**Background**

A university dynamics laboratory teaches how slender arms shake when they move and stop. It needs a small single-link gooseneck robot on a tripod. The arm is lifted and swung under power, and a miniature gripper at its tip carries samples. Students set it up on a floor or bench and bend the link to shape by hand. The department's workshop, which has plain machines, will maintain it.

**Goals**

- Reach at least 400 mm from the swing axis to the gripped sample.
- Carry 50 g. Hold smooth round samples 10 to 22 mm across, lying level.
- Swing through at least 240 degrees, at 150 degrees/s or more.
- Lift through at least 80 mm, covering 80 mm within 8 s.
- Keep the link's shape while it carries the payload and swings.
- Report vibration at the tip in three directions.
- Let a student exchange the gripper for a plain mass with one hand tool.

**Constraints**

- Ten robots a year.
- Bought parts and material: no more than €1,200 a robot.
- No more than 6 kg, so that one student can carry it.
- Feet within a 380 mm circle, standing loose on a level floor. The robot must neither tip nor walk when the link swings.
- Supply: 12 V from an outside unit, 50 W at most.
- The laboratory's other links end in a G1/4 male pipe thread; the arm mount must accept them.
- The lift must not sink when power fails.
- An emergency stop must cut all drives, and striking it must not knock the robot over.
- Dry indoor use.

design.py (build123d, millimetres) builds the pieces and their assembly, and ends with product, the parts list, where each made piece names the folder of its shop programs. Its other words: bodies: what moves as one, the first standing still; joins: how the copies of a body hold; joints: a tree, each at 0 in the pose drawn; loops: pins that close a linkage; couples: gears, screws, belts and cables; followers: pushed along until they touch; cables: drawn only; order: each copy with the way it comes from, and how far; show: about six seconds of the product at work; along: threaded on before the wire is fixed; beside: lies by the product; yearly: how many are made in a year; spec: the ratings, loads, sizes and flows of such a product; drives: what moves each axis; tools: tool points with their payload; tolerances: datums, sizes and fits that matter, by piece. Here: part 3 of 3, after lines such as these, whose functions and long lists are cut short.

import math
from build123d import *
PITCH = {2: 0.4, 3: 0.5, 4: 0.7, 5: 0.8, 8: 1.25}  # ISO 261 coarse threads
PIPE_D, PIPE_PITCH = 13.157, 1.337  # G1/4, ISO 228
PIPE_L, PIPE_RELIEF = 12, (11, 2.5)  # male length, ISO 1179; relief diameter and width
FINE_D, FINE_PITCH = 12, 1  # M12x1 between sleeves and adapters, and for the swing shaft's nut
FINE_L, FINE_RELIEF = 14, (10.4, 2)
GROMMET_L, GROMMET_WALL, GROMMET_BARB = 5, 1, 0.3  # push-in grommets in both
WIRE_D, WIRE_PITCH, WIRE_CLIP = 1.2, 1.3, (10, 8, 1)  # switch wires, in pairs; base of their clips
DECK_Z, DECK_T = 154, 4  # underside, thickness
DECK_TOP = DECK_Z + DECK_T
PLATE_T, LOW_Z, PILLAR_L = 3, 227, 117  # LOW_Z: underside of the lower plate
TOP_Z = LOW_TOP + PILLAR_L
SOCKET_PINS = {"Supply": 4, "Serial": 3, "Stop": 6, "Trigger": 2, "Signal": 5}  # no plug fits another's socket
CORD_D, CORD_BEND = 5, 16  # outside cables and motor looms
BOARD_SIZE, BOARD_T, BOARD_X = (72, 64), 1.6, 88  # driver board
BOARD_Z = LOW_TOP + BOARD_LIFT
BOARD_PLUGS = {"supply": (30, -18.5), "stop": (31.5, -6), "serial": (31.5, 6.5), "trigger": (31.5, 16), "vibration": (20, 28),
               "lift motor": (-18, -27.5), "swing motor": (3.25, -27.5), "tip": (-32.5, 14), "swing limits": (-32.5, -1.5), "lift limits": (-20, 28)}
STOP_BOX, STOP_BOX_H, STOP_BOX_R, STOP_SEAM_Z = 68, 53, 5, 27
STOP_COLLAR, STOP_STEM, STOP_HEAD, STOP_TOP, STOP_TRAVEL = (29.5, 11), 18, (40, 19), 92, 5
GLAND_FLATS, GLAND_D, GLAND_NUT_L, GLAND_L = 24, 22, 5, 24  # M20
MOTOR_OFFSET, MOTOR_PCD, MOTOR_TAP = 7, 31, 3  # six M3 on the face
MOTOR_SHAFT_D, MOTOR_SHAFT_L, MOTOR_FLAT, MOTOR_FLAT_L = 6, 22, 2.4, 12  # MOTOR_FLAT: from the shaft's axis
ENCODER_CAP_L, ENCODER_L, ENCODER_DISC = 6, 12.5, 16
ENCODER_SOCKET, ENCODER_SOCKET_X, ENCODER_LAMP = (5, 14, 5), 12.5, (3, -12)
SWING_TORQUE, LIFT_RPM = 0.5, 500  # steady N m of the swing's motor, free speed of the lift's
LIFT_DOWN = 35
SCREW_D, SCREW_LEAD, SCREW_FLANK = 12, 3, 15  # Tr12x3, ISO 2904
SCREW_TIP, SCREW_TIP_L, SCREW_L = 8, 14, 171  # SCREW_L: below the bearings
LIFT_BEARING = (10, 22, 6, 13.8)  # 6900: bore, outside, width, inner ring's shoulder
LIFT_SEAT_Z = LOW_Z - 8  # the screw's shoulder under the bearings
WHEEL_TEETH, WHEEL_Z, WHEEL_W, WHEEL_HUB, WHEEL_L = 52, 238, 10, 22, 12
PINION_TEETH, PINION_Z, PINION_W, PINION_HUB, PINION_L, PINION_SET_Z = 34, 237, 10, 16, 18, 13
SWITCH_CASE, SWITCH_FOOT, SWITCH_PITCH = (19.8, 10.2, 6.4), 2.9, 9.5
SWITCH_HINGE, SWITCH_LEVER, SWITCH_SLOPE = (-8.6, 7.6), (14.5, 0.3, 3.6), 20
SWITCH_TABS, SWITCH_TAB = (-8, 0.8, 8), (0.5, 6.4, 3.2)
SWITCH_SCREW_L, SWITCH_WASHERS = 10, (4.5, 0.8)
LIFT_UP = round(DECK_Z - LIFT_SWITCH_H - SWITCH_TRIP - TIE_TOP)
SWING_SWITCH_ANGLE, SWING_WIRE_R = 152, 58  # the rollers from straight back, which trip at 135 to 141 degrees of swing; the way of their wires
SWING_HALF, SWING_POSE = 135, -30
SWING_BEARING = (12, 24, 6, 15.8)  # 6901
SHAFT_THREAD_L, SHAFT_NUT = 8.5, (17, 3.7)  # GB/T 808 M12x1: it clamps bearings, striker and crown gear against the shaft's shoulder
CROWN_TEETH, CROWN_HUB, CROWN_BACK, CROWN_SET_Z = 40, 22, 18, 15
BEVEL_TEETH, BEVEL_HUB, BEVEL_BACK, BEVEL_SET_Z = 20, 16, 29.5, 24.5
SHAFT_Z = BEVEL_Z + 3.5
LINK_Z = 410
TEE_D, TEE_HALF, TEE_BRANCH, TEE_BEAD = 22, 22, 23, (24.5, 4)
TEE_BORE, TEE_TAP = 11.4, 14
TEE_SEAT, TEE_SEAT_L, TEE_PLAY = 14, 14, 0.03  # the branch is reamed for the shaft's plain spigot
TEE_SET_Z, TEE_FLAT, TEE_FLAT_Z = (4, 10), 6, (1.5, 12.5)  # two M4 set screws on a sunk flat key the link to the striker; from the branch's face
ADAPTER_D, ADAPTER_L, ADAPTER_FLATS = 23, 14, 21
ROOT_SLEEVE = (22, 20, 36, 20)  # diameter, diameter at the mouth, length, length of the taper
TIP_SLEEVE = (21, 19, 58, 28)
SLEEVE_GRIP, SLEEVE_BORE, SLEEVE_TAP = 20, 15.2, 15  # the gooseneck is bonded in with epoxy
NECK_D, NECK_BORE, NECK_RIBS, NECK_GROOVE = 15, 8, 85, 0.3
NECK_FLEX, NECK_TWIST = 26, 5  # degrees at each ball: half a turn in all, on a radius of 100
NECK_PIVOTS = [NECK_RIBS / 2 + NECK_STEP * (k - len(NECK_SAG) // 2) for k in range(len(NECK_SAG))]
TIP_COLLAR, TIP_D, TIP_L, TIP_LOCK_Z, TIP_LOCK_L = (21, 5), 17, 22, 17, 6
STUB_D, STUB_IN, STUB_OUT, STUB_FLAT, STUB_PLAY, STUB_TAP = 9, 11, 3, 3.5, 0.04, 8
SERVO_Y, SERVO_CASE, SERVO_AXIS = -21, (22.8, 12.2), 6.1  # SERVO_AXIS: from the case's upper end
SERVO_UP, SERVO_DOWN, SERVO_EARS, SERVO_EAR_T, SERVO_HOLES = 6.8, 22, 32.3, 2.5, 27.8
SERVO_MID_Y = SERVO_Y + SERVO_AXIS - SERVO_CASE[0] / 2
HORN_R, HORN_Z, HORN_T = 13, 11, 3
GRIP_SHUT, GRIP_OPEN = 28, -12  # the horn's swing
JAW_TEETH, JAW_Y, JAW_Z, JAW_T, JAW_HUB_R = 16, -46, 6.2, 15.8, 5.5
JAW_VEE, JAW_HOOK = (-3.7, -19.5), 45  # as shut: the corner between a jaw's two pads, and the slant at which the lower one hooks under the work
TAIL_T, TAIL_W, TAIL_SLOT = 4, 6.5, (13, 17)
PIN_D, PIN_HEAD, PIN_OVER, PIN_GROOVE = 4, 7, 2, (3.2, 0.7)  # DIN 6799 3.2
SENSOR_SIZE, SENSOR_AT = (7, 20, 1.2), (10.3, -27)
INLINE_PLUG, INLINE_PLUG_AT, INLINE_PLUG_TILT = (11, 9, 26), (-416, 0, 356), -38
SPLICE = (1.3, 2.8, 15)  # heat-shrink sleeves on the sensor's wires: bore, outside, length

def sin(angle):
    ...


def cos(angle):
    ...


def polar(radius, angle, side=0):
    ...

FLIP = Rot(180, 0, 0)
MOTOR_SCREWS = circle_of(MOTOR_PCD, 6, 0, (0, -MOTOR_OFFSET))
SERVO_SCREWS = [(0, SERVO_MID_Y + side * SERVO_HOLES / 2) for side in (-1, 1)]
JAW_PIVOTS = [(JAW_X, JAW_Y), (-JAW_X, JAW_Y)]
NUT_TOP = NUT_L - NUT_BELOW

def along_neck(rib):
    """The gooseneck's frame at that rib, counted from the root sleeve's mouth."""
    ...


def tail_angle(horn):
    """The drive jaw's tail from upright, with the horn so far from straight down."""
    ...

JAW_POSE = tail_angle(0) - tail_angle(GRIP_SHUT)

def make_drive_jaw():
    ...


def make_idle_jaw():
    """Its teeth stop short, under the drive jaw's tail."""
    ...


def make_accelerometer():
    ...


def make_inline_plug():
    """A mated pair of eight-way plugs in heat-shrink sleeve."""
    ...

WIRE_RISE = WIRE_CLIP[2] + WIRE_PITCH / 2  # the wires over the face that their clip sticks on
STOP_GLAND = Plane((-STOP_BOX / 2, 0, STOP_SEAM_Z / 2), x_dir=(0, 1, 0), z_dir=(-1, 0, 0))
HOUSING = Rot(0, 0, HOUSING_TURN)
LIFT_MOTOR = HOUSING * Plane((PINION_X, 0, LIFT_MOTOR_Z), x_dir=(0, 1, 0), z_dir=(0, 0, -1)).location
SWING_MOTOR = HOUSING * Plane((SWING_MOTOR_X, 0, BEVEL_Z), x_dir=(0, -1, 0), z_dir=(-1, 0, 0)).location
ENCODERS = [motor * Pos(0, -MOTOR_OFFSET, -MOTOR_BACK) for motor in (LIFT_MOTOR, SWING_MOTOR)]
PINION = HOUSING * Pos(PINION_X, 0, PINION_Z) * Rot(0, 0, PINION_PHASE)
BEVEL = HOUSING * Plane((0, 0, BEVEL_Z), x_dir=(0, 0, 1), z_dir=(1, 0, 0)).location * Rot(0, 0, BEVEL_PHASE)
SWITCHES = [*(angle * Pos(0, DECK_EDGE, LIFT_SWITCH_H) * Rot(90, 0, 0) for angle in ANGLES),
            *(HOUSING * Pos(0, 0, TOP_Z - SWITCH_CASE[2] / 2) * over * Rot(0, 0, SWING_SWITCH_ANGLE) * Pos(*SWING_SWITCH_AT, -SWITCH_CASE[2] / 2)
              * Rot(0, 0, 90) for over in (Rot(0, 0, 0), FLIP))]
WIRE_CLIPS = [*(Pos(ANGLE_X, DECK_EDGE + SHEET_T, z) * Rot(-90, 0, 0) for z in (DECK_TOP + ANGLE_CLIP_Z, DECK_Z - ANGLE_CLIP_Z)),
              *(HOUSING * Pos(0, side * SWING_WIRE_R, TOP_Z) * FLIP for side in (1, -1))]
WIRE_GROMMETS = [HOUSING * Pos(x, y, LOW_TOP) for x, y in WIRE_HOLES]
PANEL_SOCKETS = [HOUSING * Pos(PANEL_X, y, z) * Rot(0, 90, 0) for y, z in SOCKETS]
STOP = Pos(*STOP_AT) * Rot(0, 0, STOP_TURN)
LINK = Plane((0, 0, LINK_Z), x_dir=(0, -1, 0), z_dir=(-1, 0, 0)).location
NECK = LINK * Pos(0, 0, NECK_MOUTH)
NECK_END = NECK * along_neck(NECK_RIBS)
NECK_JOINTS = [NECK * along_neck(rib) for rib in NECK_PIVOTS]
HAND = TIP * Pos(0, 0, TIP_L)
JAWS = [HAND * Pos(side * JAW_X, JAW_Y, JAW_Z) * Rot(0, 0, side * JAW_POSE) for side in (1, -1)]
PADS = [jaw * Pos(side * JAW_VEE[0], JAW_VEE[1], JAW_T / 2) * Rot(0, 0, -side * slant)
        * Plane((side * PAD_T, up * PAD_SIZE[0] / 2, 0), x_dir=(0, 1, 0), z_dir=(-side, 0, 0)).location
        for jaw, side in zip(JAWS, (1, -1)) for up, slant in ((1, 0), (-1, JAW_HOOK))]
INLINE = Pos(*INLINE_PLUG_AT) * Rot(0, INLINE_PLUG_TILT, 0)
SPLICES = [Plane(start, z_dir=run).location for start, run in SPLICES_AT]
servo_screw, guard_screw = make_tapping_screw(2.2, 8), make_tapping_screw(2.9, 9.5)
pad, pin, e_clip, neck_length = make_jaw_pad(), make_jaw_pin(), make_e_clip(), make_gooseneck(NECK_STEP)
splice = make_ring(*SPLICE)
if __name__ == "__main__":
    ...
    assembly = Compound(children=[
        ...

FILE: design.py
        *[HAND * Pos(x, y, -SERVO_EAR_T) * FLIP * servo_screw for x, y in SERVO_SCREWS],  # Servo screw
        JAWS[0] * make_drive_jaw(),  # Drive jaw-1
        JAWS[1] * make_idle_jaw(),  # Idle jaw-1
        *[place * pad for place in PADS],  # Jaw pad
        *[HAND * Pos(x, y) * pin for x, y in JAW_PIVOTS],  # Jaw pin
        *[HAND * Pos(x, y, -PIN_GROOVE[1]) * e_clip for x, y in JAW_PIVOTS],  # Jaw pin clip
        HAND * Pos(*SENSOR_AT) * make_accelerometer(),  # Accelerometer-1
        INLINE * make_inline_plug(),  # Tip plug-1
        *[place * splice for place in SPLICES],  # Wire sleeve
    ])


# ================================================================ product
def spot(place, x=0, y=0, z=0):
    return list((place * Pos(x, y, z)).position)


def way(place, x=0, y=0, z=1):
    return list((place * Pos(x, y, z)).position - place.position)


def copies(name, last, first=1):
    return [f"{name}-{k}" for k in range(first, last + 1)]


def put(names, direction=None, travel=20, **more):
    names = [names] if isinstance(names, str) else names
    return {"put": names, **({"from": direction, "travel": travel} if direction else {}), **more}


def made(name, material, finish):
    return {name: {"folder": name.lower().replace(" ", "_"), "material": material, "finish": finish}}


def bought(names, what, **more):
    return {name: {"bought": what, **more} for name in ([names] if isinstance(names, str) else names)}


def thread(male, d, pitch, start, end):
    return {"male": male, "d": d, "pitch": pitch, "from": list(start), "to": list(end)}


def along_z(male, d, pitch, start, end, at=(0, 0)):
    return thread(male, d, pitch, (*at, start), (*at, end))


def motor_parts(axis):
    return [f"{axis} {name}-1" for name in ("gearmotor", "gearmotor shaft", "encoder", "encoder lamp")]


def gearmotor(axis, what, finish):
    return {**bought(f"{axis} gearmotor", what, material="steel", finish=finish, grams=190, threads=MOTOR_THREADS),
            **bought(f"{axis} gearmotor shaft", what, material="steel", finish="steel", grams=6),
            **bought(f"{axis} encoder", what, material="plastic", finish="black plastic", grams=8.8),
            **bought(f"{axis} encoder lamp", what, material="plastic", finish="#ff2010 plastic", grams=0.2)}


def connector(lead, pins):
    rating = f"{pins} pins, {5 if pins <= 4 else 3} A each"
    return {**bought(f"{lead} socket", f"GX12 panel socket, {rating}", material="zinc", finish="nickel", grams=6, threads=SOCKET_THREAD),
            **bought(f"{lead} plug", f"GX12 cable plug, {rating}", material="zinc", finish="nickel", grams=11, threads=PLUG_THREAD)}


def bearing_parts(name, k):
    return [f"{name} inner ring-{k}", f"{name} outer ring-{k}"]


def switch_parts(k):
    return [f"Limit switch-{k}", f"Limit switch lever-{k}"]


UP, DOWN, WORLD = [0, 0, 1], [0, 0, -1], Location()
REARWARD, FORWARD = way(HOUSING, 1, 0, 0), way(HOUSING, -1, 0, 0)
OUT, BACK = way(HAND), way(HAND, 0, 0, -1)
STEEL, ALLOY, STAINLESS, BLACK, IVORY = "mild steel S235", "aluminium 6061-T6", "stainless steel 303", "black paint", "#e4dcc8 plastic"
LIFT_GEARMOTOR = "gear motor 37 mm, 12 V, 19:1, 500 rpm, 0.15 N m (stall 0.59 N m, 5 A), 64 CPR encoder"
SWING_GEARMOTOR = "gear motor 37 mm, 12 V, 131:1, 80 rpm, 0.5 N m (stall 1.8 N m, 5 A), 64 CPR encoder"
SERVO = "micro servo 23 x 12, metal gears, 5 V, 0.18 N m (stall 0.7 A), with aluminium arm, 2 mm hole at 13"
GOOSENECK = "gooseneck tube 15 x 8, 350 long, chrome plated, holds 1.9 N m by friction"
NECK_LENGTHS = [f"Gooseneck {kind} length-{k + 1}" for k in range(len(NECK_PIVOTS) // 2) for kind in ("odd", "even")]
NECK_PARTS = ["Gooseneck root-1", *NECK_LENGTHS, "Gooseneck tip-1"]
NECK_BODIES = ["arm", *(f"link {k}" for k in range(1, len(NECK_PIVOTS))), "hand"]
BENDS = [f"bend {k}" for k in range(1, len(NECK_PIVOTS) + 1)]
LIMIT_SWITCH = "subminiature microswitch 20 x 10 x 6.4 with roller lever, changeover, 5 A, solder tags"
STOP_BUTTON = "emergency stop station 68 x 68, 40 mm head, twist release, 2 NC, 3 A, with cable gland"
MOTOR_THREADS = [along_z(False, 3, PITCH[3], 0, -MOTOR_TAP - 1, at) for at in MOTOR_SCREWS]
SOCKET_PARTS, PLUG_PARTS = ([f"{lead} {kind}-1" for lead in SOCKET_PINS] for kind in ("socket", "plug"))
SOCKET_THREAD, PLUG_THREAD = [along_z(True, 12, 1, 0, 9.5)], [along_z(False, 12, 1, 4.5, 9.5)]

PIECES = {
    **made("Leg", STEEL, BLACK), **made("Deck", STEEL, BLACK), **made("Switch bracket", STEEL, BLACK),
    **made("Lead nut", "phosphor bronze", "bronze"), **made("Lead screw", "steel C45", "steel"),
    **made("Guide rod", "hardened shaft steel", "steel"), **made("Tie frame", STEEL, BLACK),
    **made("Lower plate", STEEL, BLACK), **made("Top plate", STEEL, BLACK), **made("Rear panel", STEEL, BLACK),
    **made("Pillar", ALLOY, "aluminium"), **made("Pilot pillar", ALLOY, "aluminium"),
    **made("Screw housing", ALLOY, "aluminium"), **made("Wheel spacer", STAINLESS, "stainless steel"),
    **made("Lift wheel", "acetal (POM)", "white plastic"), **made("Lift pinion", "steel C45", "steel"),
    **made("Lift bracket", "aluminium 5052-H32", "grey paint"), **made("Driver board", "FR4", "black plastic"),
    **made("Swing housing", ALLOY, "aluminium"), **made("Swing shaft", STAINLESS, "stainless steel"),
    **made("Inner spacer", STAINLESS, "stainless steel"), **made("Outer spacer", STAINLESS, "stainless steel"),
    **made("Shaft collar", STAINLESS, "stainless steel"), **made("Striker", STEEL, BLACK), **made("Swing bracket", STEEL, BLACK),
    **made("Gear guard", "PETG", "black plastic"), **made("Lift cover", "PETG", "black plastic"),
    **made("Root adapter", ALLOY, "aluminium"), **made("Root sleeve", ALLOY, "aluminium"),
    **made("Tip sleeve", ALLOY, "aluminium"), **made("Tip adapter", ALLOY, "aluminium"),
    **made("Tool stub", STAINLESS, "stainless steel"), **made("Gripper plate", "PETG", IVORY),
    **made("Drive jaw", "PETG", IVORY), **made("Idle jaw", "PETG", IVORY),
    **made("Jaw pad", "rubber NBR", "#e4dcc8 rubber"), **made("Jaw pin", STAINLESS, "stainless steel"), **made("Buffer post", STAINLESS, "stainless steel"),
    **bought("Linear bush", "flanged linear ball bush LMF12UU, 12 x 21 x 30", material="steel", finish="steel", grams=76),
    **bought(["Screw bearing inner ring", "Screw bearing outer ring"], "BEARING 6900"),
    **bought(["Swing bearing inner ring", "Swing bearing outer ring"], "BEARING 6901"),
    **bought("Screw bearing circlip", "internal circlip DIN 472 22 x 1", material="spring steel", finish="blackened steel", flexible=True),
    **bought("Swing bearing circlip", "internal circlip DIN 472 24 x 1.2", material="spring steel", finish="blackened steel", flexible=True),
    **bought("Wheel key", "round-ended feather key 3 x 3 x 10, C45", material="steel", finish="steel"),
    **bought("Wheel washer", "ISO7089 M8"), **bought("Wheel nut", "ISO7040 M8", finish="blackened steel"),
    **gearmotor("Lift", LIFT_GEARMOTOR, "zinc steel"), **gearmotor("Swing", SWING_GEARMOTOR, "blackened steel"),
    **bought("Crown shim", "shim ring 12 x 18 x 0.5, steel, DIN 988", material="steel", finish="steel"),
    **bought("Shaft nut", "small thin hexagon nut M12 x 1, 17 across flats, GB/T 808", material="steel", finish="blackened steel",
             threads=[along_z(False, FINE_D, FINE_PITCH, 0, SHAFT_NUT[1])]),
    **bought("Buffer", "rubber buffer sleeve 8 x 14 x 10, NBR 70 Shore A", material="rubber", finish="black rubber"),
    **bought("Crown gear", "straight bevel gear, module 1, 40 teeth, bore 12, steel C45", material="steel", finish="blackened steel",
             threads=[thread(False, 3, PITCH[3], (CROWN_HUB / 2, 0, CROWN_SET_Z), (SWING_BEARING[0] / 2, 0, CROWN_SET_Z))]),
    **bought("Bevel pinion", "straight bevel gear, module 1, 20 teeth, bore 6, steel C45", material="steel", finish="blackened steel",
             threads=[thread(False, 3, PITCH[3], (BEVEL_HUB / 2, 0, BEVEL_SET_Z), (MOTOR_SHAFT_D / 2, 0, BEVEL_SET_Z))]),
    **bought("Tee", "pipe tee G1/4, female, brass", material="brass", finish="brass",  # the shop reams its branch and taps the two M4 holes
             threads=[*(thread(False, PIPE_D, PIPE_PITCH, (side * TEE_HALF, 0, 0), (side * (TEE_HALF - TEE_TAP), 0, 0)) for side in (-1, 1)),
                      *(thread(False, 4, PITCH[4], (0, TEE_D / 2, z - TEE_BRANCH), (0, TEE_SEAT / 2, z - TEE_BRANCH)) for z in TEE_SET_Z)]),
    **bought(["Gooseneck root", "Gooseneck tip"], GOOSENECK, material="steel", finish="chrome", grams=32),
    **bought(["Gooseneck odd length", "Gooseneck even length"], GOOSENECK, material="steel", finish="chrome", grams=33.5),
    **bought("Servo", SERVO, material="plastic", finish="#16204a plastic", grams=11.5),
    **bought("Servo horn", SERVO, material="aluminium", finish="#2a2a2e paint", grams=1.5),
    **bought("Accelerometer", "accelerometer module, 3 axes, 16 g, analogue, 5 V 1 mA", material="plastic", finish="#8c2a20 plastic", grams=1),
    **bought("Tip plug", "keyed in-line plug and socket, 8 ways, 3 A", material="plastic", finish="black plastic", grams=3),
    **bought("Wire sleeve", "heat-shrink sleeve 3.2 x 15, glue lined", material="plastic", finish="black plastic"),
    **bought("Limit switch", LIMIT_SWITCH, material="plastic", finish="black plastic", grams=1.6),
    **bought("Limit switch lever", LIMIT_SWITCH, material="steel", finish="stainless steel", grams=0.25),
    **bought("Stop button", STOP_BUTTON, material="plastic", finish="yellow plastic", grams=135),
    **bought("Stop button head", STOP_BUTTON, material="plastic", finish="red plastic", grams=14),
    **{name: piece for lead, pins in SOCKET_PINS.items() for name, piece in connector(lead, pins).items()},
    **bought("Socket nut", "panel nut M12 x 1", material="brass", finish="nickel", threads=[along_z(False, 12, 1, 0, 2)]),
    **bought("Cable grommet", "barbed push-in grommet for a 6 mm hole, bore 4, rubber", material="rubber", finish="black rubber"),
    **bought("Wire grommet", "barbed push-in grommet for a 4.5 mm hole, bore 2.5, rubber", material="rubber", finish="black rubber"),
    **bought("Wire clip", "self-adhesive wire clip 10 x 8, nylon", material="nylon", finish="black plastic"),
    **bought("Board spacer", "round spacer M3 x 7, bore 3.2, outside 6, nylon", material="nylon", finish="black plastic"),
    **bought(["Swing switch screw", "Lift switch screw"], "cap screw M2 x 10 with captive spring and plain washers", material="steel", finish="blackened steel",
             threads=[along_z(True, 2, PITCH[2], 0, SWITCH_WASHERS[1] - SWITCH_SCREW_L)]),
    **bought(["Lift bracket screw", "Lift cover screw", "Lower panel screw", "Upper panel screw"], "ISO4762 M3x5"),
    **bought(["Lead nut screw", "Screw housing screw"], "ISO4762 M3x8"),
    **bought(["Swing housing screw", "Swing bracket screw"], "ISO4762 M3x8", finish="blackened steel"),
    **bought(["Lower pillar screw", "Gripper screw"], "ISO4762 M3x10"), **bought("Board screw", "ISO4762 M3x12"),
    **bought("Upper pillar screw", "ISO4762 M3x10", finish="blackened steel"),
    **bought("Switch bracket screw", "ISO4762 M3x14"), **bought("Switch bracket nut", "ISO10511 M3"),
    **bought("Tool lock screw", "ISO4762 M4x6", finish="blackened steel"), **bought("Bush screw", "ISO7380 M4x14", finish="blackened steel"),
    **bought(["Rod screw", "Tie screw"], "ISO7380 M5x12", finish="blackened steel"),
    **bought("Lift motor screw", "ISO7380 M3x5"), **bought("Swing motor screw", "ISO7380 M3x6"),
    **bought("Set screw", "ISO4026 M3x5"), **bought("Tee screw", "ISO4026 M4x5"),
    **bought("Buffer screw", "ISO4762 M4x12", finish="blackened steel"), **bought("Swing bracket dowel", "ISO2338 3x6", finish="blackened steel"),
    **bought("Servo screw", "TAPPING 2.2x8"), **bought("Guard screw", "TAPPING 2.9x9.5"), **bought("Jaw pin clip", "DIN6799 3.2"),
    **bought("Horn pin", "hardened dowel pin 2 m6 x 10, steel, ISO 8734", material="steel", finish="steel", grams=0.25),
}
PIECES["Swing shaft"]["threads"] = [along_z(True, FINE_D, FINE_PITCH, 0, SHAFT_THREAD_L - FINE_RELIEF[1])]
PIECES["Root adapter"]["threads"] = [along_z(True, PIPE_D, PIPE_PITCH, -PIPE_L, -PIPE_RELIEF[1]),
                                     along_z(True, FINE_D, FINE_PITCH, ADAPTER_L + FINE_L, ADAPTER_L + FINE_RELIEF[1])]
PIECES["Root sleeve"]["threads"] = [along_z(False, FINE_D, FINE_PITCH, ROOT_SLEEVE[2], ROOT_SLEEVE[2] - SLEEVE_TAP)]
PIECES["Tip sleeve"]["threads"] = [along_z(False, FINE_D, FINE_PITCH, TIP_SLEEVE[2], TIP_SLEEVE[2] - SLEEVE_TAP)]
PIECES["Tip adapter"]["threads"] = [along_z(True, FINE_D, FINE_PITCH, -FINE_L, -FINE_RELIEF[1]),
                                    thread(False, 4, PITCH[4], (0, TIP_D / 2, TIP_LOCK_Z), (0, STUB_D / 2, TIP_LOCK_Z))]

BODIES = {
    "tripod": ["Deck-1", *copies("Leg", 3), *copies("Linear bush", 3), *copies("Bush screw", 12), "Lead nut-1",
               *copies("Lead nut screw", 4), *copies("Switch bracket", 2),
               *copies("Switch bracket screw", 2), *copies("Switch bracket nut", 2), *copies("Limit switch", 2), *copies("Lift switch screw", 4),
               *copies("Wire clip", 2), "Stop button-1"],
    "carriage": [*copies("Guide rod", 3), "Tie frame-1", *copies("Tie screw", 3), "Lower plate-1", *copies("Rod screw", 3),
                 "Screw housing-1", *copies("Screw housing screw", 4),
                 *copies("Screw bearing outer ring", 2), "Screw bearing circlip-1", "Lift bracket-1", *copies("Lift bracket screw", 4),
                 "Lift cover-1", *copies("Lift cover screw", 2),
                 "Lift gearmotor-1", "Lift encoder-1", "Lift encoder lamp-1", *copies("Lift motor screw", 6),
                 "Swing gearmotor-1", "Swing encoder-1", "Swing encoder lamp-1", *copies("Swing motor screw", 6),
                 *copies("Pillar", 3), *copies("Pilot pillar", 3), *copies("Lower pillar screw", 6), "Rear panel-1",
                 *copies("Lower panel screw", 2), *copies("Upper panel screw", 2), *SOCKET_PARTS, *copies("Socket nut", 5), *PLUG_PARTS,
                 *copies("Board spacer", 4), "Driver board-1", *copies("Board screw", 4), "Top plate-1",
                 *copies("Upper pillar screw", 3), "Swing housing-1", *copies("Swing housing screw", 4),
                 *copies("Swing bearing outer ring", 2), "Outer spacer-1", "Swing bearing circlip-1",
                 "Swing bracket-1", *copies("Swing bracket dowel", 2), *copies("Swing bracket screw", 4), "Buffer post-1", "Buffer-1", "Buffer screw-1",
                 *copies("Limit switch", 4, 3), *copies("Swing switch screw", 4), *copies("Wire clip", 4, 3), *copies("Wire grommet", 2),
                 "Gear guard-1", *copies("Guard screw", 2)],
    "lead screw": ["Lead screw-1", *copies("Screw bearing inner ring", 2), "Wheel spacer-1", "Wheel key-1", "Lift wheel-1", "Wheel washer-1", "Wheel nut-1"],
    "lift pinion": ["Lift gearmotor shaft-1", "Lift pinion-1", "Set screw-1"],

    "arm": ["Swing shaft-1", *copies("Swing bearing inner ring", 2), "Inner spacer-1", "Shaft collar-1",
            "Striker-1", "Crown shim-1", "Crown gear-1", "Shaft nut-1", "Set screw-2", "Tee-1", *copies("Tee screw", 2),
            *copies("Cable grommet", 4), "Root adapter-1", "Root sleeve-1", "Gooseneck root-1"],
    **{body: [length] for body, length in zip(NECK_BODIES[1:], NECK_LENGTHS)},
    "hand": ["Gooseneck tip-1", "Tip sleeve-1", "Tip adapter-1", "Tool lock screw-1", "Tool stub-1", "Gripper plate-1", "Gripper screw-1", "Servo-1",
            *copies("Servo screw", 2), *copies("Jaw pin", 2), *copies("Jaw pin clip", 2), "Accelerometer-1", "Tip plug-1",
            *copies("Wire sleeve", 4)],
    "swing pinion": ["Swing gearmotor shaft-1", "Bevel pinion-1", "Set screw-3"],
    "horn": ["Servo horn-1", "Horn pin-1"],
    "drive jaw": ["Drive jaw-1", *copies("Jaw pad", 2)],
    "idle jaw": ["Idle jaw-1", *copies("Jaw pad", 4, 3)],
    "stop head": ["Stop button head-1"],
    **{f"switch lever {k}": [f"Limit switch lever-{k}"] for k in range(1, 5)},
}

SWITCH_NAMES = ("lowest switch", "highest switch", "left switch", "right switch")
SWITCH_PUSHERS = ("Lower plate-1", "Tie frame-1", "Striker-1", "Striker-1")
JOINTS = [
    {"name": "lift", "type": "slide", "on": "tripod", "moves": "carriage", "at": [0, 0, DECK_TOP], "axis": UP, "range": [-LIFT_DOWN, LIFT_UP]},
    {"name": "lead screw", "type": "hinge", "on": "carriage", "moves": "lead screw", "at": [0, 0, LIFT_SEAT_Z + LIFT_BEARING[2]], "axis": UP},
    {"name": "lift motor", "type": "hinge", "on": "carriage", "moves": "lift pinion", "at": spot(LIFT_MOTOR), "axis": UP},
    {"name": "swing", "type": "hinge", "on": "carriage", "moves": "arm", "at": [0, 0, TOP_Z], "axis": UP,
     "range": [-SWING_HALF - SWING_POSE, SWING_HALF - SWING_POSE]},
    {"name": "swing motor", "type": "hinge", "on": "carriage", "moves": "swing pinion", "at": spot(SWING_MOTOR), "axis": REARWARD},
    *({"name": BENDS[k], "type": "ball", "on": NECK_BODIES[k], "moves": NECK_BODIES[k + 1], "at": spot(place), "axis": way(place),
       "range": {"tilt": [-NECK_FLEX, NECK_FLEX], "lean": [-NECK_FLEX, NECK_FLEX], "turn": [-NECK_TWIST, NECK_TWIST]}, "holds_by": NECK_PARTS[k:k + 2]}
      for k, place in enumerate(NECK_JOINTS)),
    {"name": "grip", "type": "hinge", "on": "hand", "moves": "horn", "at": spot(HAND, 0, SERVO_Y, HORN_Z), "axis": OUT, "range": [GRIP_OPEN, GRIP_SHUT]},
    {"name": "drive jaw", "type": "hinge", "on": "hand", "moves": "drive jaw", "at": spot(JAWS[0], z=JAW_T / 2),
     "axis": OUT, "range": [-JAW_POSE, tail_angle(GRIP_OPEN) - tail_angle(0)]},
    {"name": "idle jaw", "type": "hinge", "on": "hand", "moves": "idle jaw", "at": spot(JAWS[1], z=JAW_T / 2), "axis": OUT},
    {"name": "stop button", "type": "slide", "on": "tripod", "moves": "stop head", "at": spot(STOP, z=STOP_BOX_H + STOP_COLLAR[1]), "axis": DOWN,
     "range": [0, STOP_TRAVEL], "holds_by": ["Stop button head-1", "Stop button-1"]},
    *({"name": name, "type": "hinge", "on": "tripod" if k < 3 else "carriage", "moves": f"switch lever {k}",
       "at": spot(place, *SWITCH_HINGE, SWITCH_CASE[2] / 2),
       "axis": way(place, z=-1), "range": [0, SWITCH_SLOPE]} for k, (name, place) in enumerate(zip(SWITCH_NAMES, SWITCHES), 1)),
]

ORDER = [  # set screws, the link's threads and all screws and nuts on metal go in with medium thread locker, which is no listed step
    put("Deck-1"),  # it is held in a fixture until the rods are in
    *(step for k in (1, 2, 3) for step in (put(f"Linear bush-{k}", UP), put(f"Leg-{k}", DOWN), put(copies("Bush screw", 4 * k, 4 * k - 3), UP, 45))),
    put("Lead nut-1", UP), put(copies("Lead nut screw", 4), UP),
    *({"group": f"lift switch {k}", "steps": [put(f"Switch bracket-{k}"), put(switch_parts(k), [0, -1, 0]),
                                              put(copies("Lift switch screw", 2 * k, 2 * k - 1), [0, -1, 0]), put(f"Wire clip-{k}", [0, 1, 0])]}
      for k in (1, 2)),
    put("@lift switch 1", UP, 40), put("@lift switch 2", DOWN, 40), put(copies("Switch bracket screw", 2), UP, 45),
    put(copies("Switch bracket nut", 2), DOWN, 45),
    {"group": "screw bearing", "steps": [  # the bearings are pressed on by their inner rings before the housing goes over them
        put("Lead screw-1"), put(bearing_parts("Screw bearing", 1), UP, 50), put(bearing_parts("Screw bearing", 2), UP, 45),
        put("Screw housing-1", UP, 50), put("Screw bearing circlip-1", DOWN, SCREW_L + 5)]},
    {"group": "carriage", "steps": [
        put("Lower plate-1"), put(copies("Wire grommet", 2), UP), put("@screw bearing", DOWN, 45), put(copies("Screw housing screw", 4), DOWN),
        put("Wheel spacer-1", UP, 40), put("Wheel key-1", [1, 0, 0], 10), put("Lift wheel-1", UP, 40), put("Wheel washer-1", UP), put("Wheel nut-1", UP),
        put(copies("Pillar", 3) + copies("Pilot pillar", 3), UP), put(copies("Lower pillar screw", 6), DOWN)]},
    put("@carriage", UP, DECK_TOP + NUT_TOP - LIFT_SEAT_Z + SCREW_L + 3, lead=SCREW_LEAD, at=[0, 0, DECK_TOP]),
    # each rod goes up through its bush, which aligns it; the rod screws are tightened with the lift down, the tie screws with it up
    put(copies("Guide rod", 3), DOWN, LOW_Z - DECK_Z + 10), put(copies("Rod screw", 3), UP), put("Tie frame-1", DOWN), put(copies("Tie screw", 3), DOWN),
    {"group": "lift drive", "steps": [put("Lift bracket-1"), put(motor_parts("Lift"), UP, 30), put(copies("Lift motor screw", 6), DOWN, 40),
                                      put("Lift pinion-1", DOWN, 30), put("Set screw-1", way(PINION, 1, 0, 0), 30)]},
    put("@lift drive", UP, 130), put(copies("Lift bracket screw", 4), UP),  # with a strip of paper in the mesh
    put("Lift cover-1", UP, 40), put(copies("Lift cover screw", 2), UP, 45),
    put("Rear panel-1", REARWARD, 40), put(copies("Lower panel screw", 2), UP, 125),
    put(SOCKET_PARTS, FORWARD, 15), put(copies("Socket nut", 5), REARWARD, 15),
    put(copies("Board spacer", 4), UP, 125), put("Driver board-1", UP, 125), put(copies("Board screw", 4), UP, 125),
    {"group": "buffer", "steps": [put("Buffer post-1"), put("Buffer-1", REARWARD, 15)]},
    {"group": "swing drive", "steps": [
        put("Swing bracket-1"), put("@buffer", FORWARD), put("Buffer screw-1", REARWARD), put(motor_parts("Swing"), REARWARD, 30),
        put(copies("Swing motor screw", 6), FORWARD, 30), put("Bevel pinion-1", FORWARD, 30)]},
    {"group": "swing joint", "steps": [  # bearings and spacers go on the shaft in the open, and the housing over them
        put("Swing shaft-1"), put(bearing_parts("Swing bearing", 2), DOWN, 50), put(["Inner spacer-1", "Outer spacer-1"], DOWN, 45),
        put(bearing_parts("Swing bearing", 1), DOWN, 30), put("Swing housing-1", UP, 75),
        put("Swing bearing circlip-1", DOWN, 25), put("Cable grommet-1", DOWN), put("Cable grommet-2", UP)]},
    {"group": "head", "steps": [
        put("Top plate-1"), put("@swing joint", UP, 45), put(copies("Swing housing screw", 4), UP),
        put(switch_parts(3), DOWN, 10), put(switch_parts(4), DOWN, 10),
        put(copies("Swing switch screw", 4), DOWN), put(copies("Wire clip", 4, 3), DOWN, 10), put("Shaft collar-1", DOWN, 25), put("Striker-1", DOWN, 40),
        put("Crown shim-1", DOWN), put("Crown gear-1", DOWN), put("Shaft nut-1", DOWN), put("Set screw-2", [0, 1, 0], 20),
        # the bracket is the one that was reamed with this top plate
        put("@swing drive", DOWN, 40), put(copies("Swing bracket dowel", 2), UP), put(copies("Swing bracket screw", 4), UP),
        put("Set screw-3", way(BEVEL, 1, 0, 0), 12),  # once the pinion is slid into mesh, for 0.14 of backlash
        put("Gear guard-1", path=[way(HOUSING, -2, 0, 0), [0, 0, -45]]), put(copies("Guard screw", 2), REARWARD, 80)]},
    put("@head", UP, 80), put(copies("Upper pillar screw", 3), UP), put(copies("Upper panel screw", 2), DOWN, 10),
    put("Tee-1", UP), put(copies("Tee screw", 2), [0, 1, 0], 12),
    {"group": "link root", "steps": [
        put("Root adapter-1"), put("Cable grommet-3", way(LINK, z=-1)), put("Cable grommet-4", way(LINK)), put("Root sleeve-1", way(LINK))]},
    {"group": "link tip", "steps": [put("Tip sleeve-1"), put("Tip adapter-1", OUT)]},
    # the sleeves are bonded after all threads are home, the tip with its lock screw up
    put("@link root", way(LINK)), put(NECK_PARTS, way(LINK), 30), put("@link tip", OUT, 30),
    {"group": "servo", "steps": [put(["Servo-1", "Servo horn-1"]), put("Horn pin-1", OUT, 12)]},
    {"group": "drive finger", "steps": [put("Drive jaw-1"), put("Jaw pad-1", way(PADS[0]), 10), put("Jaw pad-2", way(PADS[1]), 10)]},
    {"group": "idle finger", "steps": [put("Idle jaw-1"), put("Jaw pad-3", way(PADS[2]), 10), put("Jaw pad-4", way(PADS[3]), 10)]},
    {"group": "gripper", "steps": [
        put("Gripper plate-1"), put("Tool stub-1", BACK), put("Gripper screw-1", OUT), put("@servo", BACK, 30), put(copies("Servo screw", 2), BACK, 25),
        put("@idle finger", OUT), put("@drive finger", OUT), put(copies("Jaw pin", 2), OUT, 30), put(copies("Jaw pin clip", 2), way(HAND, 0, -1, 0), 10),
        put("Accelerometer-1", BACK, 25)]},
    put("@gripper", OUT, 30), put("Tool lock screw-1", way(HAND, 0, 1, 0), 12), put("Tip plug-1", [0, -1, 0]),
    put(copies("Wire sleeve", 4), [0, -1, 0]),
    put(PLUG_PARTS, REARWARD), put(["Stop button-1", "Stop button head-1"], UP),
]


def cable(d, finish, *legs):
    """A cable through legs of (body, frame, points)."""
    stops = [(body, Vector(spot(frame, *p))) for body, frame, points in legs for p in points]
    steps = [b - a for (_, a), (_, b) in zip(stops, stops[1:])]
    ways = [steps[0], *(a / a.dot(a) + b / b.dot(b) for a, b in zip(steps, steps[1:])), steps[-1]]
    return {"d": d, "finish": finish, "through": [[body, list(p), [round(v, 4) for v in w.normalized()]] for (body, p), w in zip(stops, ways)]}


def housed(*points):
    return "carriage", HOUSING, points


def to_board(name, dy=0, dx=0):
    x, y = BOARD_PLUGS[name]
    return housed(*[(BOARD_X + x + dx, y + dy, BOARD_Z + BOARD_T + rise) for rise in (5, 0)])


def from_socket(k, shift=0):
    return "carriage", PANEL_SOCKETS[k], [(0, shift, -6.5), (0, shift, -10)]


def from_plug(k):
    return "carriage", PANEL_SOCKETS[k], [(0, 0, 27), (0, 0, 32), *((CORD_BEND * (1 - cos(a)), 0, 35 + CORD_BEND * sin(a)) for a in (15, 45, 75))]


def from_encoder(k):
    return "carriage", ENCODERS[k], [(ENCODER_SOCKET_X + ENCODER_SOCKET[0] / 2 + out, 0, -ENCODER_CAP_L - ENCODER_SOCKET[2] / 2) for out in (0, 3)]


def from_switch(k, wire, side=-1):
    """One of a switch's two wires, from an outer tag round to that side."""
    foot, turns = -SWITCH_FOOT - SWITCH_TAB[1], (((8, 0), (9.5, 2.2), (13, 3.2)), ((-8, 0), (-6, 2.8), (-1, 4.5), (13, 4.5)))
    return "tripod" if k < 2 else "carriage", SWITCHES[k], [(side * x, foot - y, SWITCH_CASE[2] / 2) for x, y in turns[wire]]


def through_clip(k, across):
    return "tripod" if k < 2 else "carriage", WIRE_CLIPS[k], [(x, across * WIRE_PITCH / 2, WIRE_RISE) for x in (-4, 0, 4)]


def swing_switch_wire(k, side, wire):
    """Round the swing shaft under the top plate, and down to the board."""
    r, shift = SWING_WIRE_R + (wire - 0.5) * WIRE_PITCH, wire * WIRE_PITCH
    before, after = ([(*polar(r, side * a), TOP_Z - drop) for a, drop in stops] for stops in (((112, 2.5),), ((66, 2.5), (42, 6))))
    return cable(WIRE_D, LOOM, from_switch(k, wire), housed(*before), through_clip(k, side * (1 - 2 * wire)),
                 housed(*after, (61 + shift, side * 30, 330), (62 + shift, side * 27, 310), (60 + shift, side * 24, 280), (56 + shift, side * 4, 258)),
                 to_board("swing limits", side * (3 - 2 * wire)))


def lift_switch_wire(k, side, wire):
    """Round its bracket and through the clip, in a hanging loop that is long enough for the highest lift, and up through the lower plate."""
    across, shift = side * (1 - 2 * wire), (wire - 0.5) * WIRE_PITCH
    turn = [(x, across * WIRE_PITCH / 2 - side * y, z) for x, y, z in ((-16.6, 1.6, -1.8), (-13, 0.7, WIRE_RISE))]
    return cable(WIRE_D, LOOM, from_switch(k, wire, side), ("tripod", WIRE_CLIPS[k], turn), through_clip(k, across),
                 ("tripod", WORLD, [(x + shift, y, z) for x, y, z in LIFT_LOOPS[k]]),
                 ("carriage", WIRE_GROMMETS[k], [(shift, 0, z) for z in (-35, -GROMMET_L - 2, 0, 4)]),
                 housed((60 - 7 * k + shift, 40, 252), (68 - 4 * k + shift, 30, 255)), to_board("lift limits", dx=1 - 4 * k + 2 * wire))


def to_stop():
    return "tripod", STOP * STOP_GLAND.location, [(0, 0, z) for z in (GLAND_L + 8, GLAND_L, 0)]


def from_tip_plug(*points):
    return ("hand", INLINE, [(0, 0, -INLINE_PLUG[2] / 2), (0, 0, -INLINE_PLUG[2] / 2 - 2)]), ("hand", WORLD, points)


def through_splice(k):
    return "hand", SPLICES[k], [(0, 0, share * SPLICE[2]) for share in (0, 0.5, 1)]


def to_servo(x):
    return "hand", HAND, [(x, SERVO_MID_Y - SERVO_CASE[0] / 2 - out, -SERVO_DOWN) for out in (3, 0)]


def to_sensor(y):
    return "hand", HAND * Pos(*SENSOR_AT), [(0, y, -SENSOR_SIZE[2] - out) for out in (2, 0)]


LIFT_LOOPS = [[(21, 39, 166), (25, 45, 158), (26, 49, 143), (26, 56, 131), (26, 66, 133), (26, 69, 148)],
              [(20, 39, 143), (22, 45, 136), (20, 49, 123), (18, 56, 112), (16, 66, 114), (16, 69, 130)]]
GREY, LOOM, RED, ORANGE = "#77797a rubber", "black rubber", "#7a2018 rubber", "#b8502a rubber"
# Rails
#   12 V, 10 A from the outside supply: supply plug and socket (two pins a pole), red and black 0.75 mm2 leads, plug J1, 5 A fuse F1, reservoir C1.
#   12 V drives, 3.4 A at most: from F1 through relays K1 and K2 in series; D3 clamps it when a motor brakes.
#   12 V stop loop, 0.1 A: resettable fuse F2, J2, stop socket and four cores to the stop station. Each of its two contacts feeds one relay's coil.
#   5 V servo, 1 A: converter U4 on the drives' rail, so the stop button cuts it too. 5 V logic, 0.1 A: converter U5 from F1.
# Loads
#   Lift motor: H-bridge U2, limited to 1.1 A, which gives 140 N. Swing motor: H-bridge U3, limited to 1.9 A, which gives 1.2 N m:
#   less than turns the stand on its feet or bends the gooseneck.
#   Each has a six-core loom (J6, J7) that also carries its encoder's 5 V and two channels to the controller U1.
#   Brake: when K2 drops, it lays R8 across the drives' rail, and both motors brake into that through their bridges' diodes.
#   U1 reads the stop loop and the rail behind each relay, and refuses to run if a contact has stuck.
#   Limit switches, closed at rest: two wires each to J9 (swing) and J10 (lift), inputs of U1.
#   Servo (5 V, pulse from U1) and accelerometer (5 V, three outputs to J4 and the signal socket), each with a ground of its own: eight 0.8 mm wires
#   in a braided sleeve, from J8 through shaft, tee and gooseneck to the tip plug. Serial link (J3) and trigger (J5): U1, behind 1k each. There is no fan.
#   From the tip plug the servo has a two-core lead and a pulse wire; the accelerometer has two supply wires and a three-core lead for X, Y and Z.
#   No two plugs on the board are alike. Leads that pass a grommet get their plug housings after threading. The tip plug hangs on its cable.
CABLES = [
    cable(CORD_D, GREY, from_plug(0), ("tripod", WORLD, [(185, 60, 198), (196, 40, 144), (214, 10, 80), (234, -25, 46), (256, -60, 20),
                                                         (286, -100, 2.5), (316, -135, 2.5)])),
    cable(CORD_D, GREY, from_plug(1), ("tripod", WORLD, [(187, 61, 226), (191, 52, 180), (199, 35, 112), (211, 15, 51), (229, -15, 18),
                                                         (266, -57, 2.5), (305, -95, 2.5)])),
    cable(CORD_D, GREY, from_plug(2), ("tripod", WORLD, [(168, 91, 196), (177, 74, 137), (198, 38, 94), (217, 4, 58), (237, -31, 30),
                                                         (258, -72, 8), (280, -120, 2.5), (308, -156, 2.5), (345, -170, 2.5), (385, -163, 3),
                                                         (415, -151, 10)]), to_stop()),
    cable(CORD_D, GREY, from_plug(3), ("tripod", WORLD, [(176, 84, 218), (187, 62, 172), (202, 36, 124), (220, 8, 76), (244, -26, 44),
                                                         (274, -56, 16), (318, -84, 2.5), (350, -102, 2.5)])),
    cable(CORD_D, GREY, from_plug(4), ("tripod", WORLD, [(160, 106, 190), (171, 86, 105), (186, 54, 34), (201, -4, 5), (218, -68, 2.5),
                                                         (250, -112, 2.5), (276, -150, 2.5)])),
    cable(2, RED, from_socket(0, -2), housed((122, -23.5, 252)), to_board("supply", -2)),
    cable(2, LOOM, from_socket(0, 2), housed((122, -19.5, 252)), to_board("supply", 2)),
    cable(2, GREY, from_socket(1), housed((124, -24, 292), (118, -25, 316), (108, -31, 335), (112, -43, 336), (119, -50, 319), (123, -56, 296),
                                          (113, -58, 285), (95, -55, 284), (90, -42, 277), (96, -20, 271), (110, 0, 266), (119, 6, 255)), to_board("serial")),
    cable(3, LOOM, from_socket(2), housed((123, -3.5, 253)), to_board("stop")),
    cable(3, LOOM, from_socket(3), housed((122, -5, 289), (113, -18, 300), (105, -31, 315), (109, -39, 326), (119, -42, 318), (124, -44, 296), (119, -44, 270),
                                          (112, -30, 261), (111, -6, 260), (115, 10, 259), (119, 15.5, 251)), to_board("trigger")),
    cable(3, LOOM, from_socket(4), housed((120, 25, 256), (110, 27.5, 251.5)), to_board("vibration")),
    cable(CORD_D, LOOM, from_encoder(0), housed((-54, 27, 325), (-65, 31, 320), (-76, 27, 309), (-81, 21, 291), (-80, 15, 266), (-80, 4, 244),
                                                (-79, -17, 235), (-71, -37, 235.5), (-52, -53, 233), (-28, -63, 233),
                                                (0, -68, 233), (20, -60, 236), (33, -46, 250), (43, -32, 267), (60, -27, 271), (69.5, -27.5, 256)),
          to_board("lift motor")),
    cable(CORD_D, LOOM, from_encoder(1), housed((103, -32, 294), (100, -36, 276), (93, -29, 257)), to_board("swing motor")),
    *(swing_switch_wire(k, side, wire) for k, side in ((2, 1), (3, -1)) for wire in (0, 1)),
    *(lift_switch_wire(k, side, wire) for k, side in ((0, -1), (1, 1)) for wire in (0, 1)),
    cable(3, RED, ("hand", INLINE, [(0, 0, INLINE_PLUG[2] / 2), (0, 0, INLINE_PLUG[2] / 2 + 2)]),
          ("hand", NECK_END, [(-2, -14.5, 48.8), (-8, -12, 52), (-15, -8, 50.5), (-16, -3, 44), (-10, -0.5, 37.5), (-2.5, 0, 31), (0, 0, 22)]),
          *((NECK_BODIES[sum(rib > pivot for pivot in NECK_PIVOTS)], NECK * along_neck(rib), [(0, 0, 0)]) for rib in range(NECK_RIBS, -1, -4)),
          ("arm", WORLD, [(-TEE_HALF, 0, LINK_Z), (-11, 0, LINK_Z), (-3.2, 0, LINK_Z - 3.2), (0, 0, LINK_Z - 11),
                          (0, 0, LINK_Z - TEE_BRANCH), (0, 0, SHAFT_Z + 10), (0, 0, SHAFT_Z)]),
          housed((0, 0, 306), (0, 0, 296), (5, 5, 278), (16, 13, 267), (32, 17, 263), (47, 16, 261), (55, 14, 252)), to_board("tip")),
    cable(2, RED, *from_tip_plug((-406, 0, 337), (-415, 0, 330), (-428, 0, 330)), to_servo(0)),
    cable(1.2, ORANGE, *from_tip_plug((-398, 3, 336), (-378, 5, 329), (-380, 5, 314), (-406, 3, 303), (-428, 3, 308), (-436, 3, 328)), to_servo(-3)),
    cable(1.2, LOOM, *from_tip_plug((-400, -3, 344), (-397, -4, 357), (-386, -4, 364), (-373, -5, 358), (-368, -6, 348), (-375, -7, 336), (-394, -7, 319)),
          through_splice(0), ("hand", WORLD, [(-438, -11, 315), (-446, -11, 332), (-450, -10.3, 343)]), to_sensor(-8)),
    cable(1.2, LOOM, *from_tip_plug((-399, 3, 342), (-383, 3, 342), (-369, 2, 330), (-374, 0, 315), (-396, -4, 300), (-423, -7, 302), (-452, -24, 312)),
          through_splice(1), ("hand", WORLD, [(-491, -32, 313), (-497, -32, 306), (-490, -28, 297), (-467, -20, 277), (-455, -16, 262), (-441, -12, 265)]),
          through_splice(2), through_splice(3), ("hand", WORLD, [(-419, -14, 322), (-432, -11, 341), (-447, -10.3, 350)]), to_sensor(-4)),
    cable(2, LOOM, *from_tip_plug((-406, -1.5, 337), (-415, -3, 330), (-428, -5, 331), (-440, -9, 340), (-448, -10.3, 347.5)), to_sensor(-6)),
]

LIFT_RATIO, SWING_RATIO = WHEEL_TEETH / PINION_TEETH, CROWN_TEETH / BEVEL_TEETH
product = {
    "name": "Single-link gooseneck robot on a tripod",
    "yearly": 10,
    "pieces": PIECES,
    "bodies": BODIES,
    "joins": [["Root sleeve-1", "Gooseneck root-1", "glue"], ["Tip sleeve-1", "Gooseneck tip-1", "glue"], ["Horn pin-1", "Servo horn-1", "glue"],
              *([f"Jaw pad-{k}", "Drive jaw-1" if k < 3 else "Idle jaw-1", "glue"] for k in range(1, 5)), ["Accelerometer-1", "Gripper plate-1", "glue"],
              *([dowel, "Top plate-1", "press"] for dowel in copies("Swing bracket dowel", 2)),
              *([f"Cable grommet-{k}", "Swing shaft-1" if k < 3 else "Root adapter-1", "press"] for k in range(1, 5)),
              *([grommet, "Lower plate-1", "snap"] for grommet in copies("Wire grommet", 2)),
              *([f"Wire clip-{k}", f"Switch bracket-{k}" if k < 3 else "Top plate-1", "glue"] for k in range(1, 5))],
    "joints": JOINTS,
    "loops": [{"between": ["drive jaw", "horn"], "type": "slot", "at": spot(HAND, 0, SERVO_Y - HORN_R, JAW_Z + JAW_T - TAIL_T / 2),
               "axis": OUT, "along": way(HAND, *polar(1, 90 + tail_angle(0)), 0)}],
    "couples": [{"follows": "lead screw", "drive": "lift", "ratio": 360 / SCREW_LEAD, "between": ["Lead screw-1", "Lead nut-1"]},
                {"follows": "lift motor", "drive": "lead screw", "ratio": -LIFT_RATIO, "between": ["Lift pinion-1", "Lift wheel-1"]},
                {"follows": "swing motor", "drive": "swing", "ratio": -SWING_RATIO, "between": ["Bevel pinion-1", "Crown gear-1"]},
                {"follows": "idle jaw", "drive": "drive jaw", "ratio": -1, "between": ["Idle jaw-1", "Drive jaw-1"]}],
    "followers": [{"joint": name, "between": [f"Limit switch lever-{k}", pusher], "toward": -1}
                  for k, (name, pusher) in enumerate(zip(SWITCH_NAMES, SWITCH_PUSHERS), 1)],
    "drives": [{"joint": "lift", "by": ["Lift gearmotor-1", "Lift gearmotor shaft-1"], "rated": 100, "peak": 140,
                "speed": round(0.9 * LIFT_RPM / 60 / LIFT_RATIO * SCREW_LEAD)},
               {"joint": "swing", "by": ["Swing gearmotor-1", "Swing gearmotor shaft-1"], "rated": 0.95 * SWING_TORQUE * SWING_RATIO, "peak": 1.2, "speed": 180},
               {"joint": "grip", "by": ["Servo-1", "Servo horn-1"], "rated": 0.09, "peak": 0.18, "speed": 400}],
    "tools": [{"on": "Gripper plate-1", "at": spot(HAND, 0, JAW_Y + JAW_VEE[1], JAW_Z + JAW_T / 2), "payload_kg": 0.05}],
    "cables": CABLES,
    "beside": ["Stop button-1", "Stop button head-1"],
    "order": ORDER,
    "tolerances": {"together": [["Top plate", "Swing bracket"]]},  # screwed together while the dowel holes are drilled and reamed, then kept as a pair
    "show": [{"move": {f"{bend}.lean": 4 for bend in BENDS}, "seconds": 0.5},  # the link is bent to shape by hand
             {"move": {"lift": -20, "grip": GRIP_OPEN}, "seconds": 1.4}, {"move": {"grip": GRIP_SHUT - 12}, "seconds": 0.3},
             {"move": {"lift": 0}, "seconds": 1.4}, {"move": {"lift": 28, "swing": 150}, "seconds": 1.9},
             {"move": {"lift": 20}, "seconds": 0.6}, {"move": {"grip": 0}, "seconds": 0.3},
             {"move": {"lift": 0, "swing": 0, **{f"{bend}.lean": 0 for bend in BENDS}}, "seconds": 1.4}],
    "spec": {"grams": 4800, "volts": 12, "watts": 50, "mates": [["Tee-1", "G1/4"]]},
}
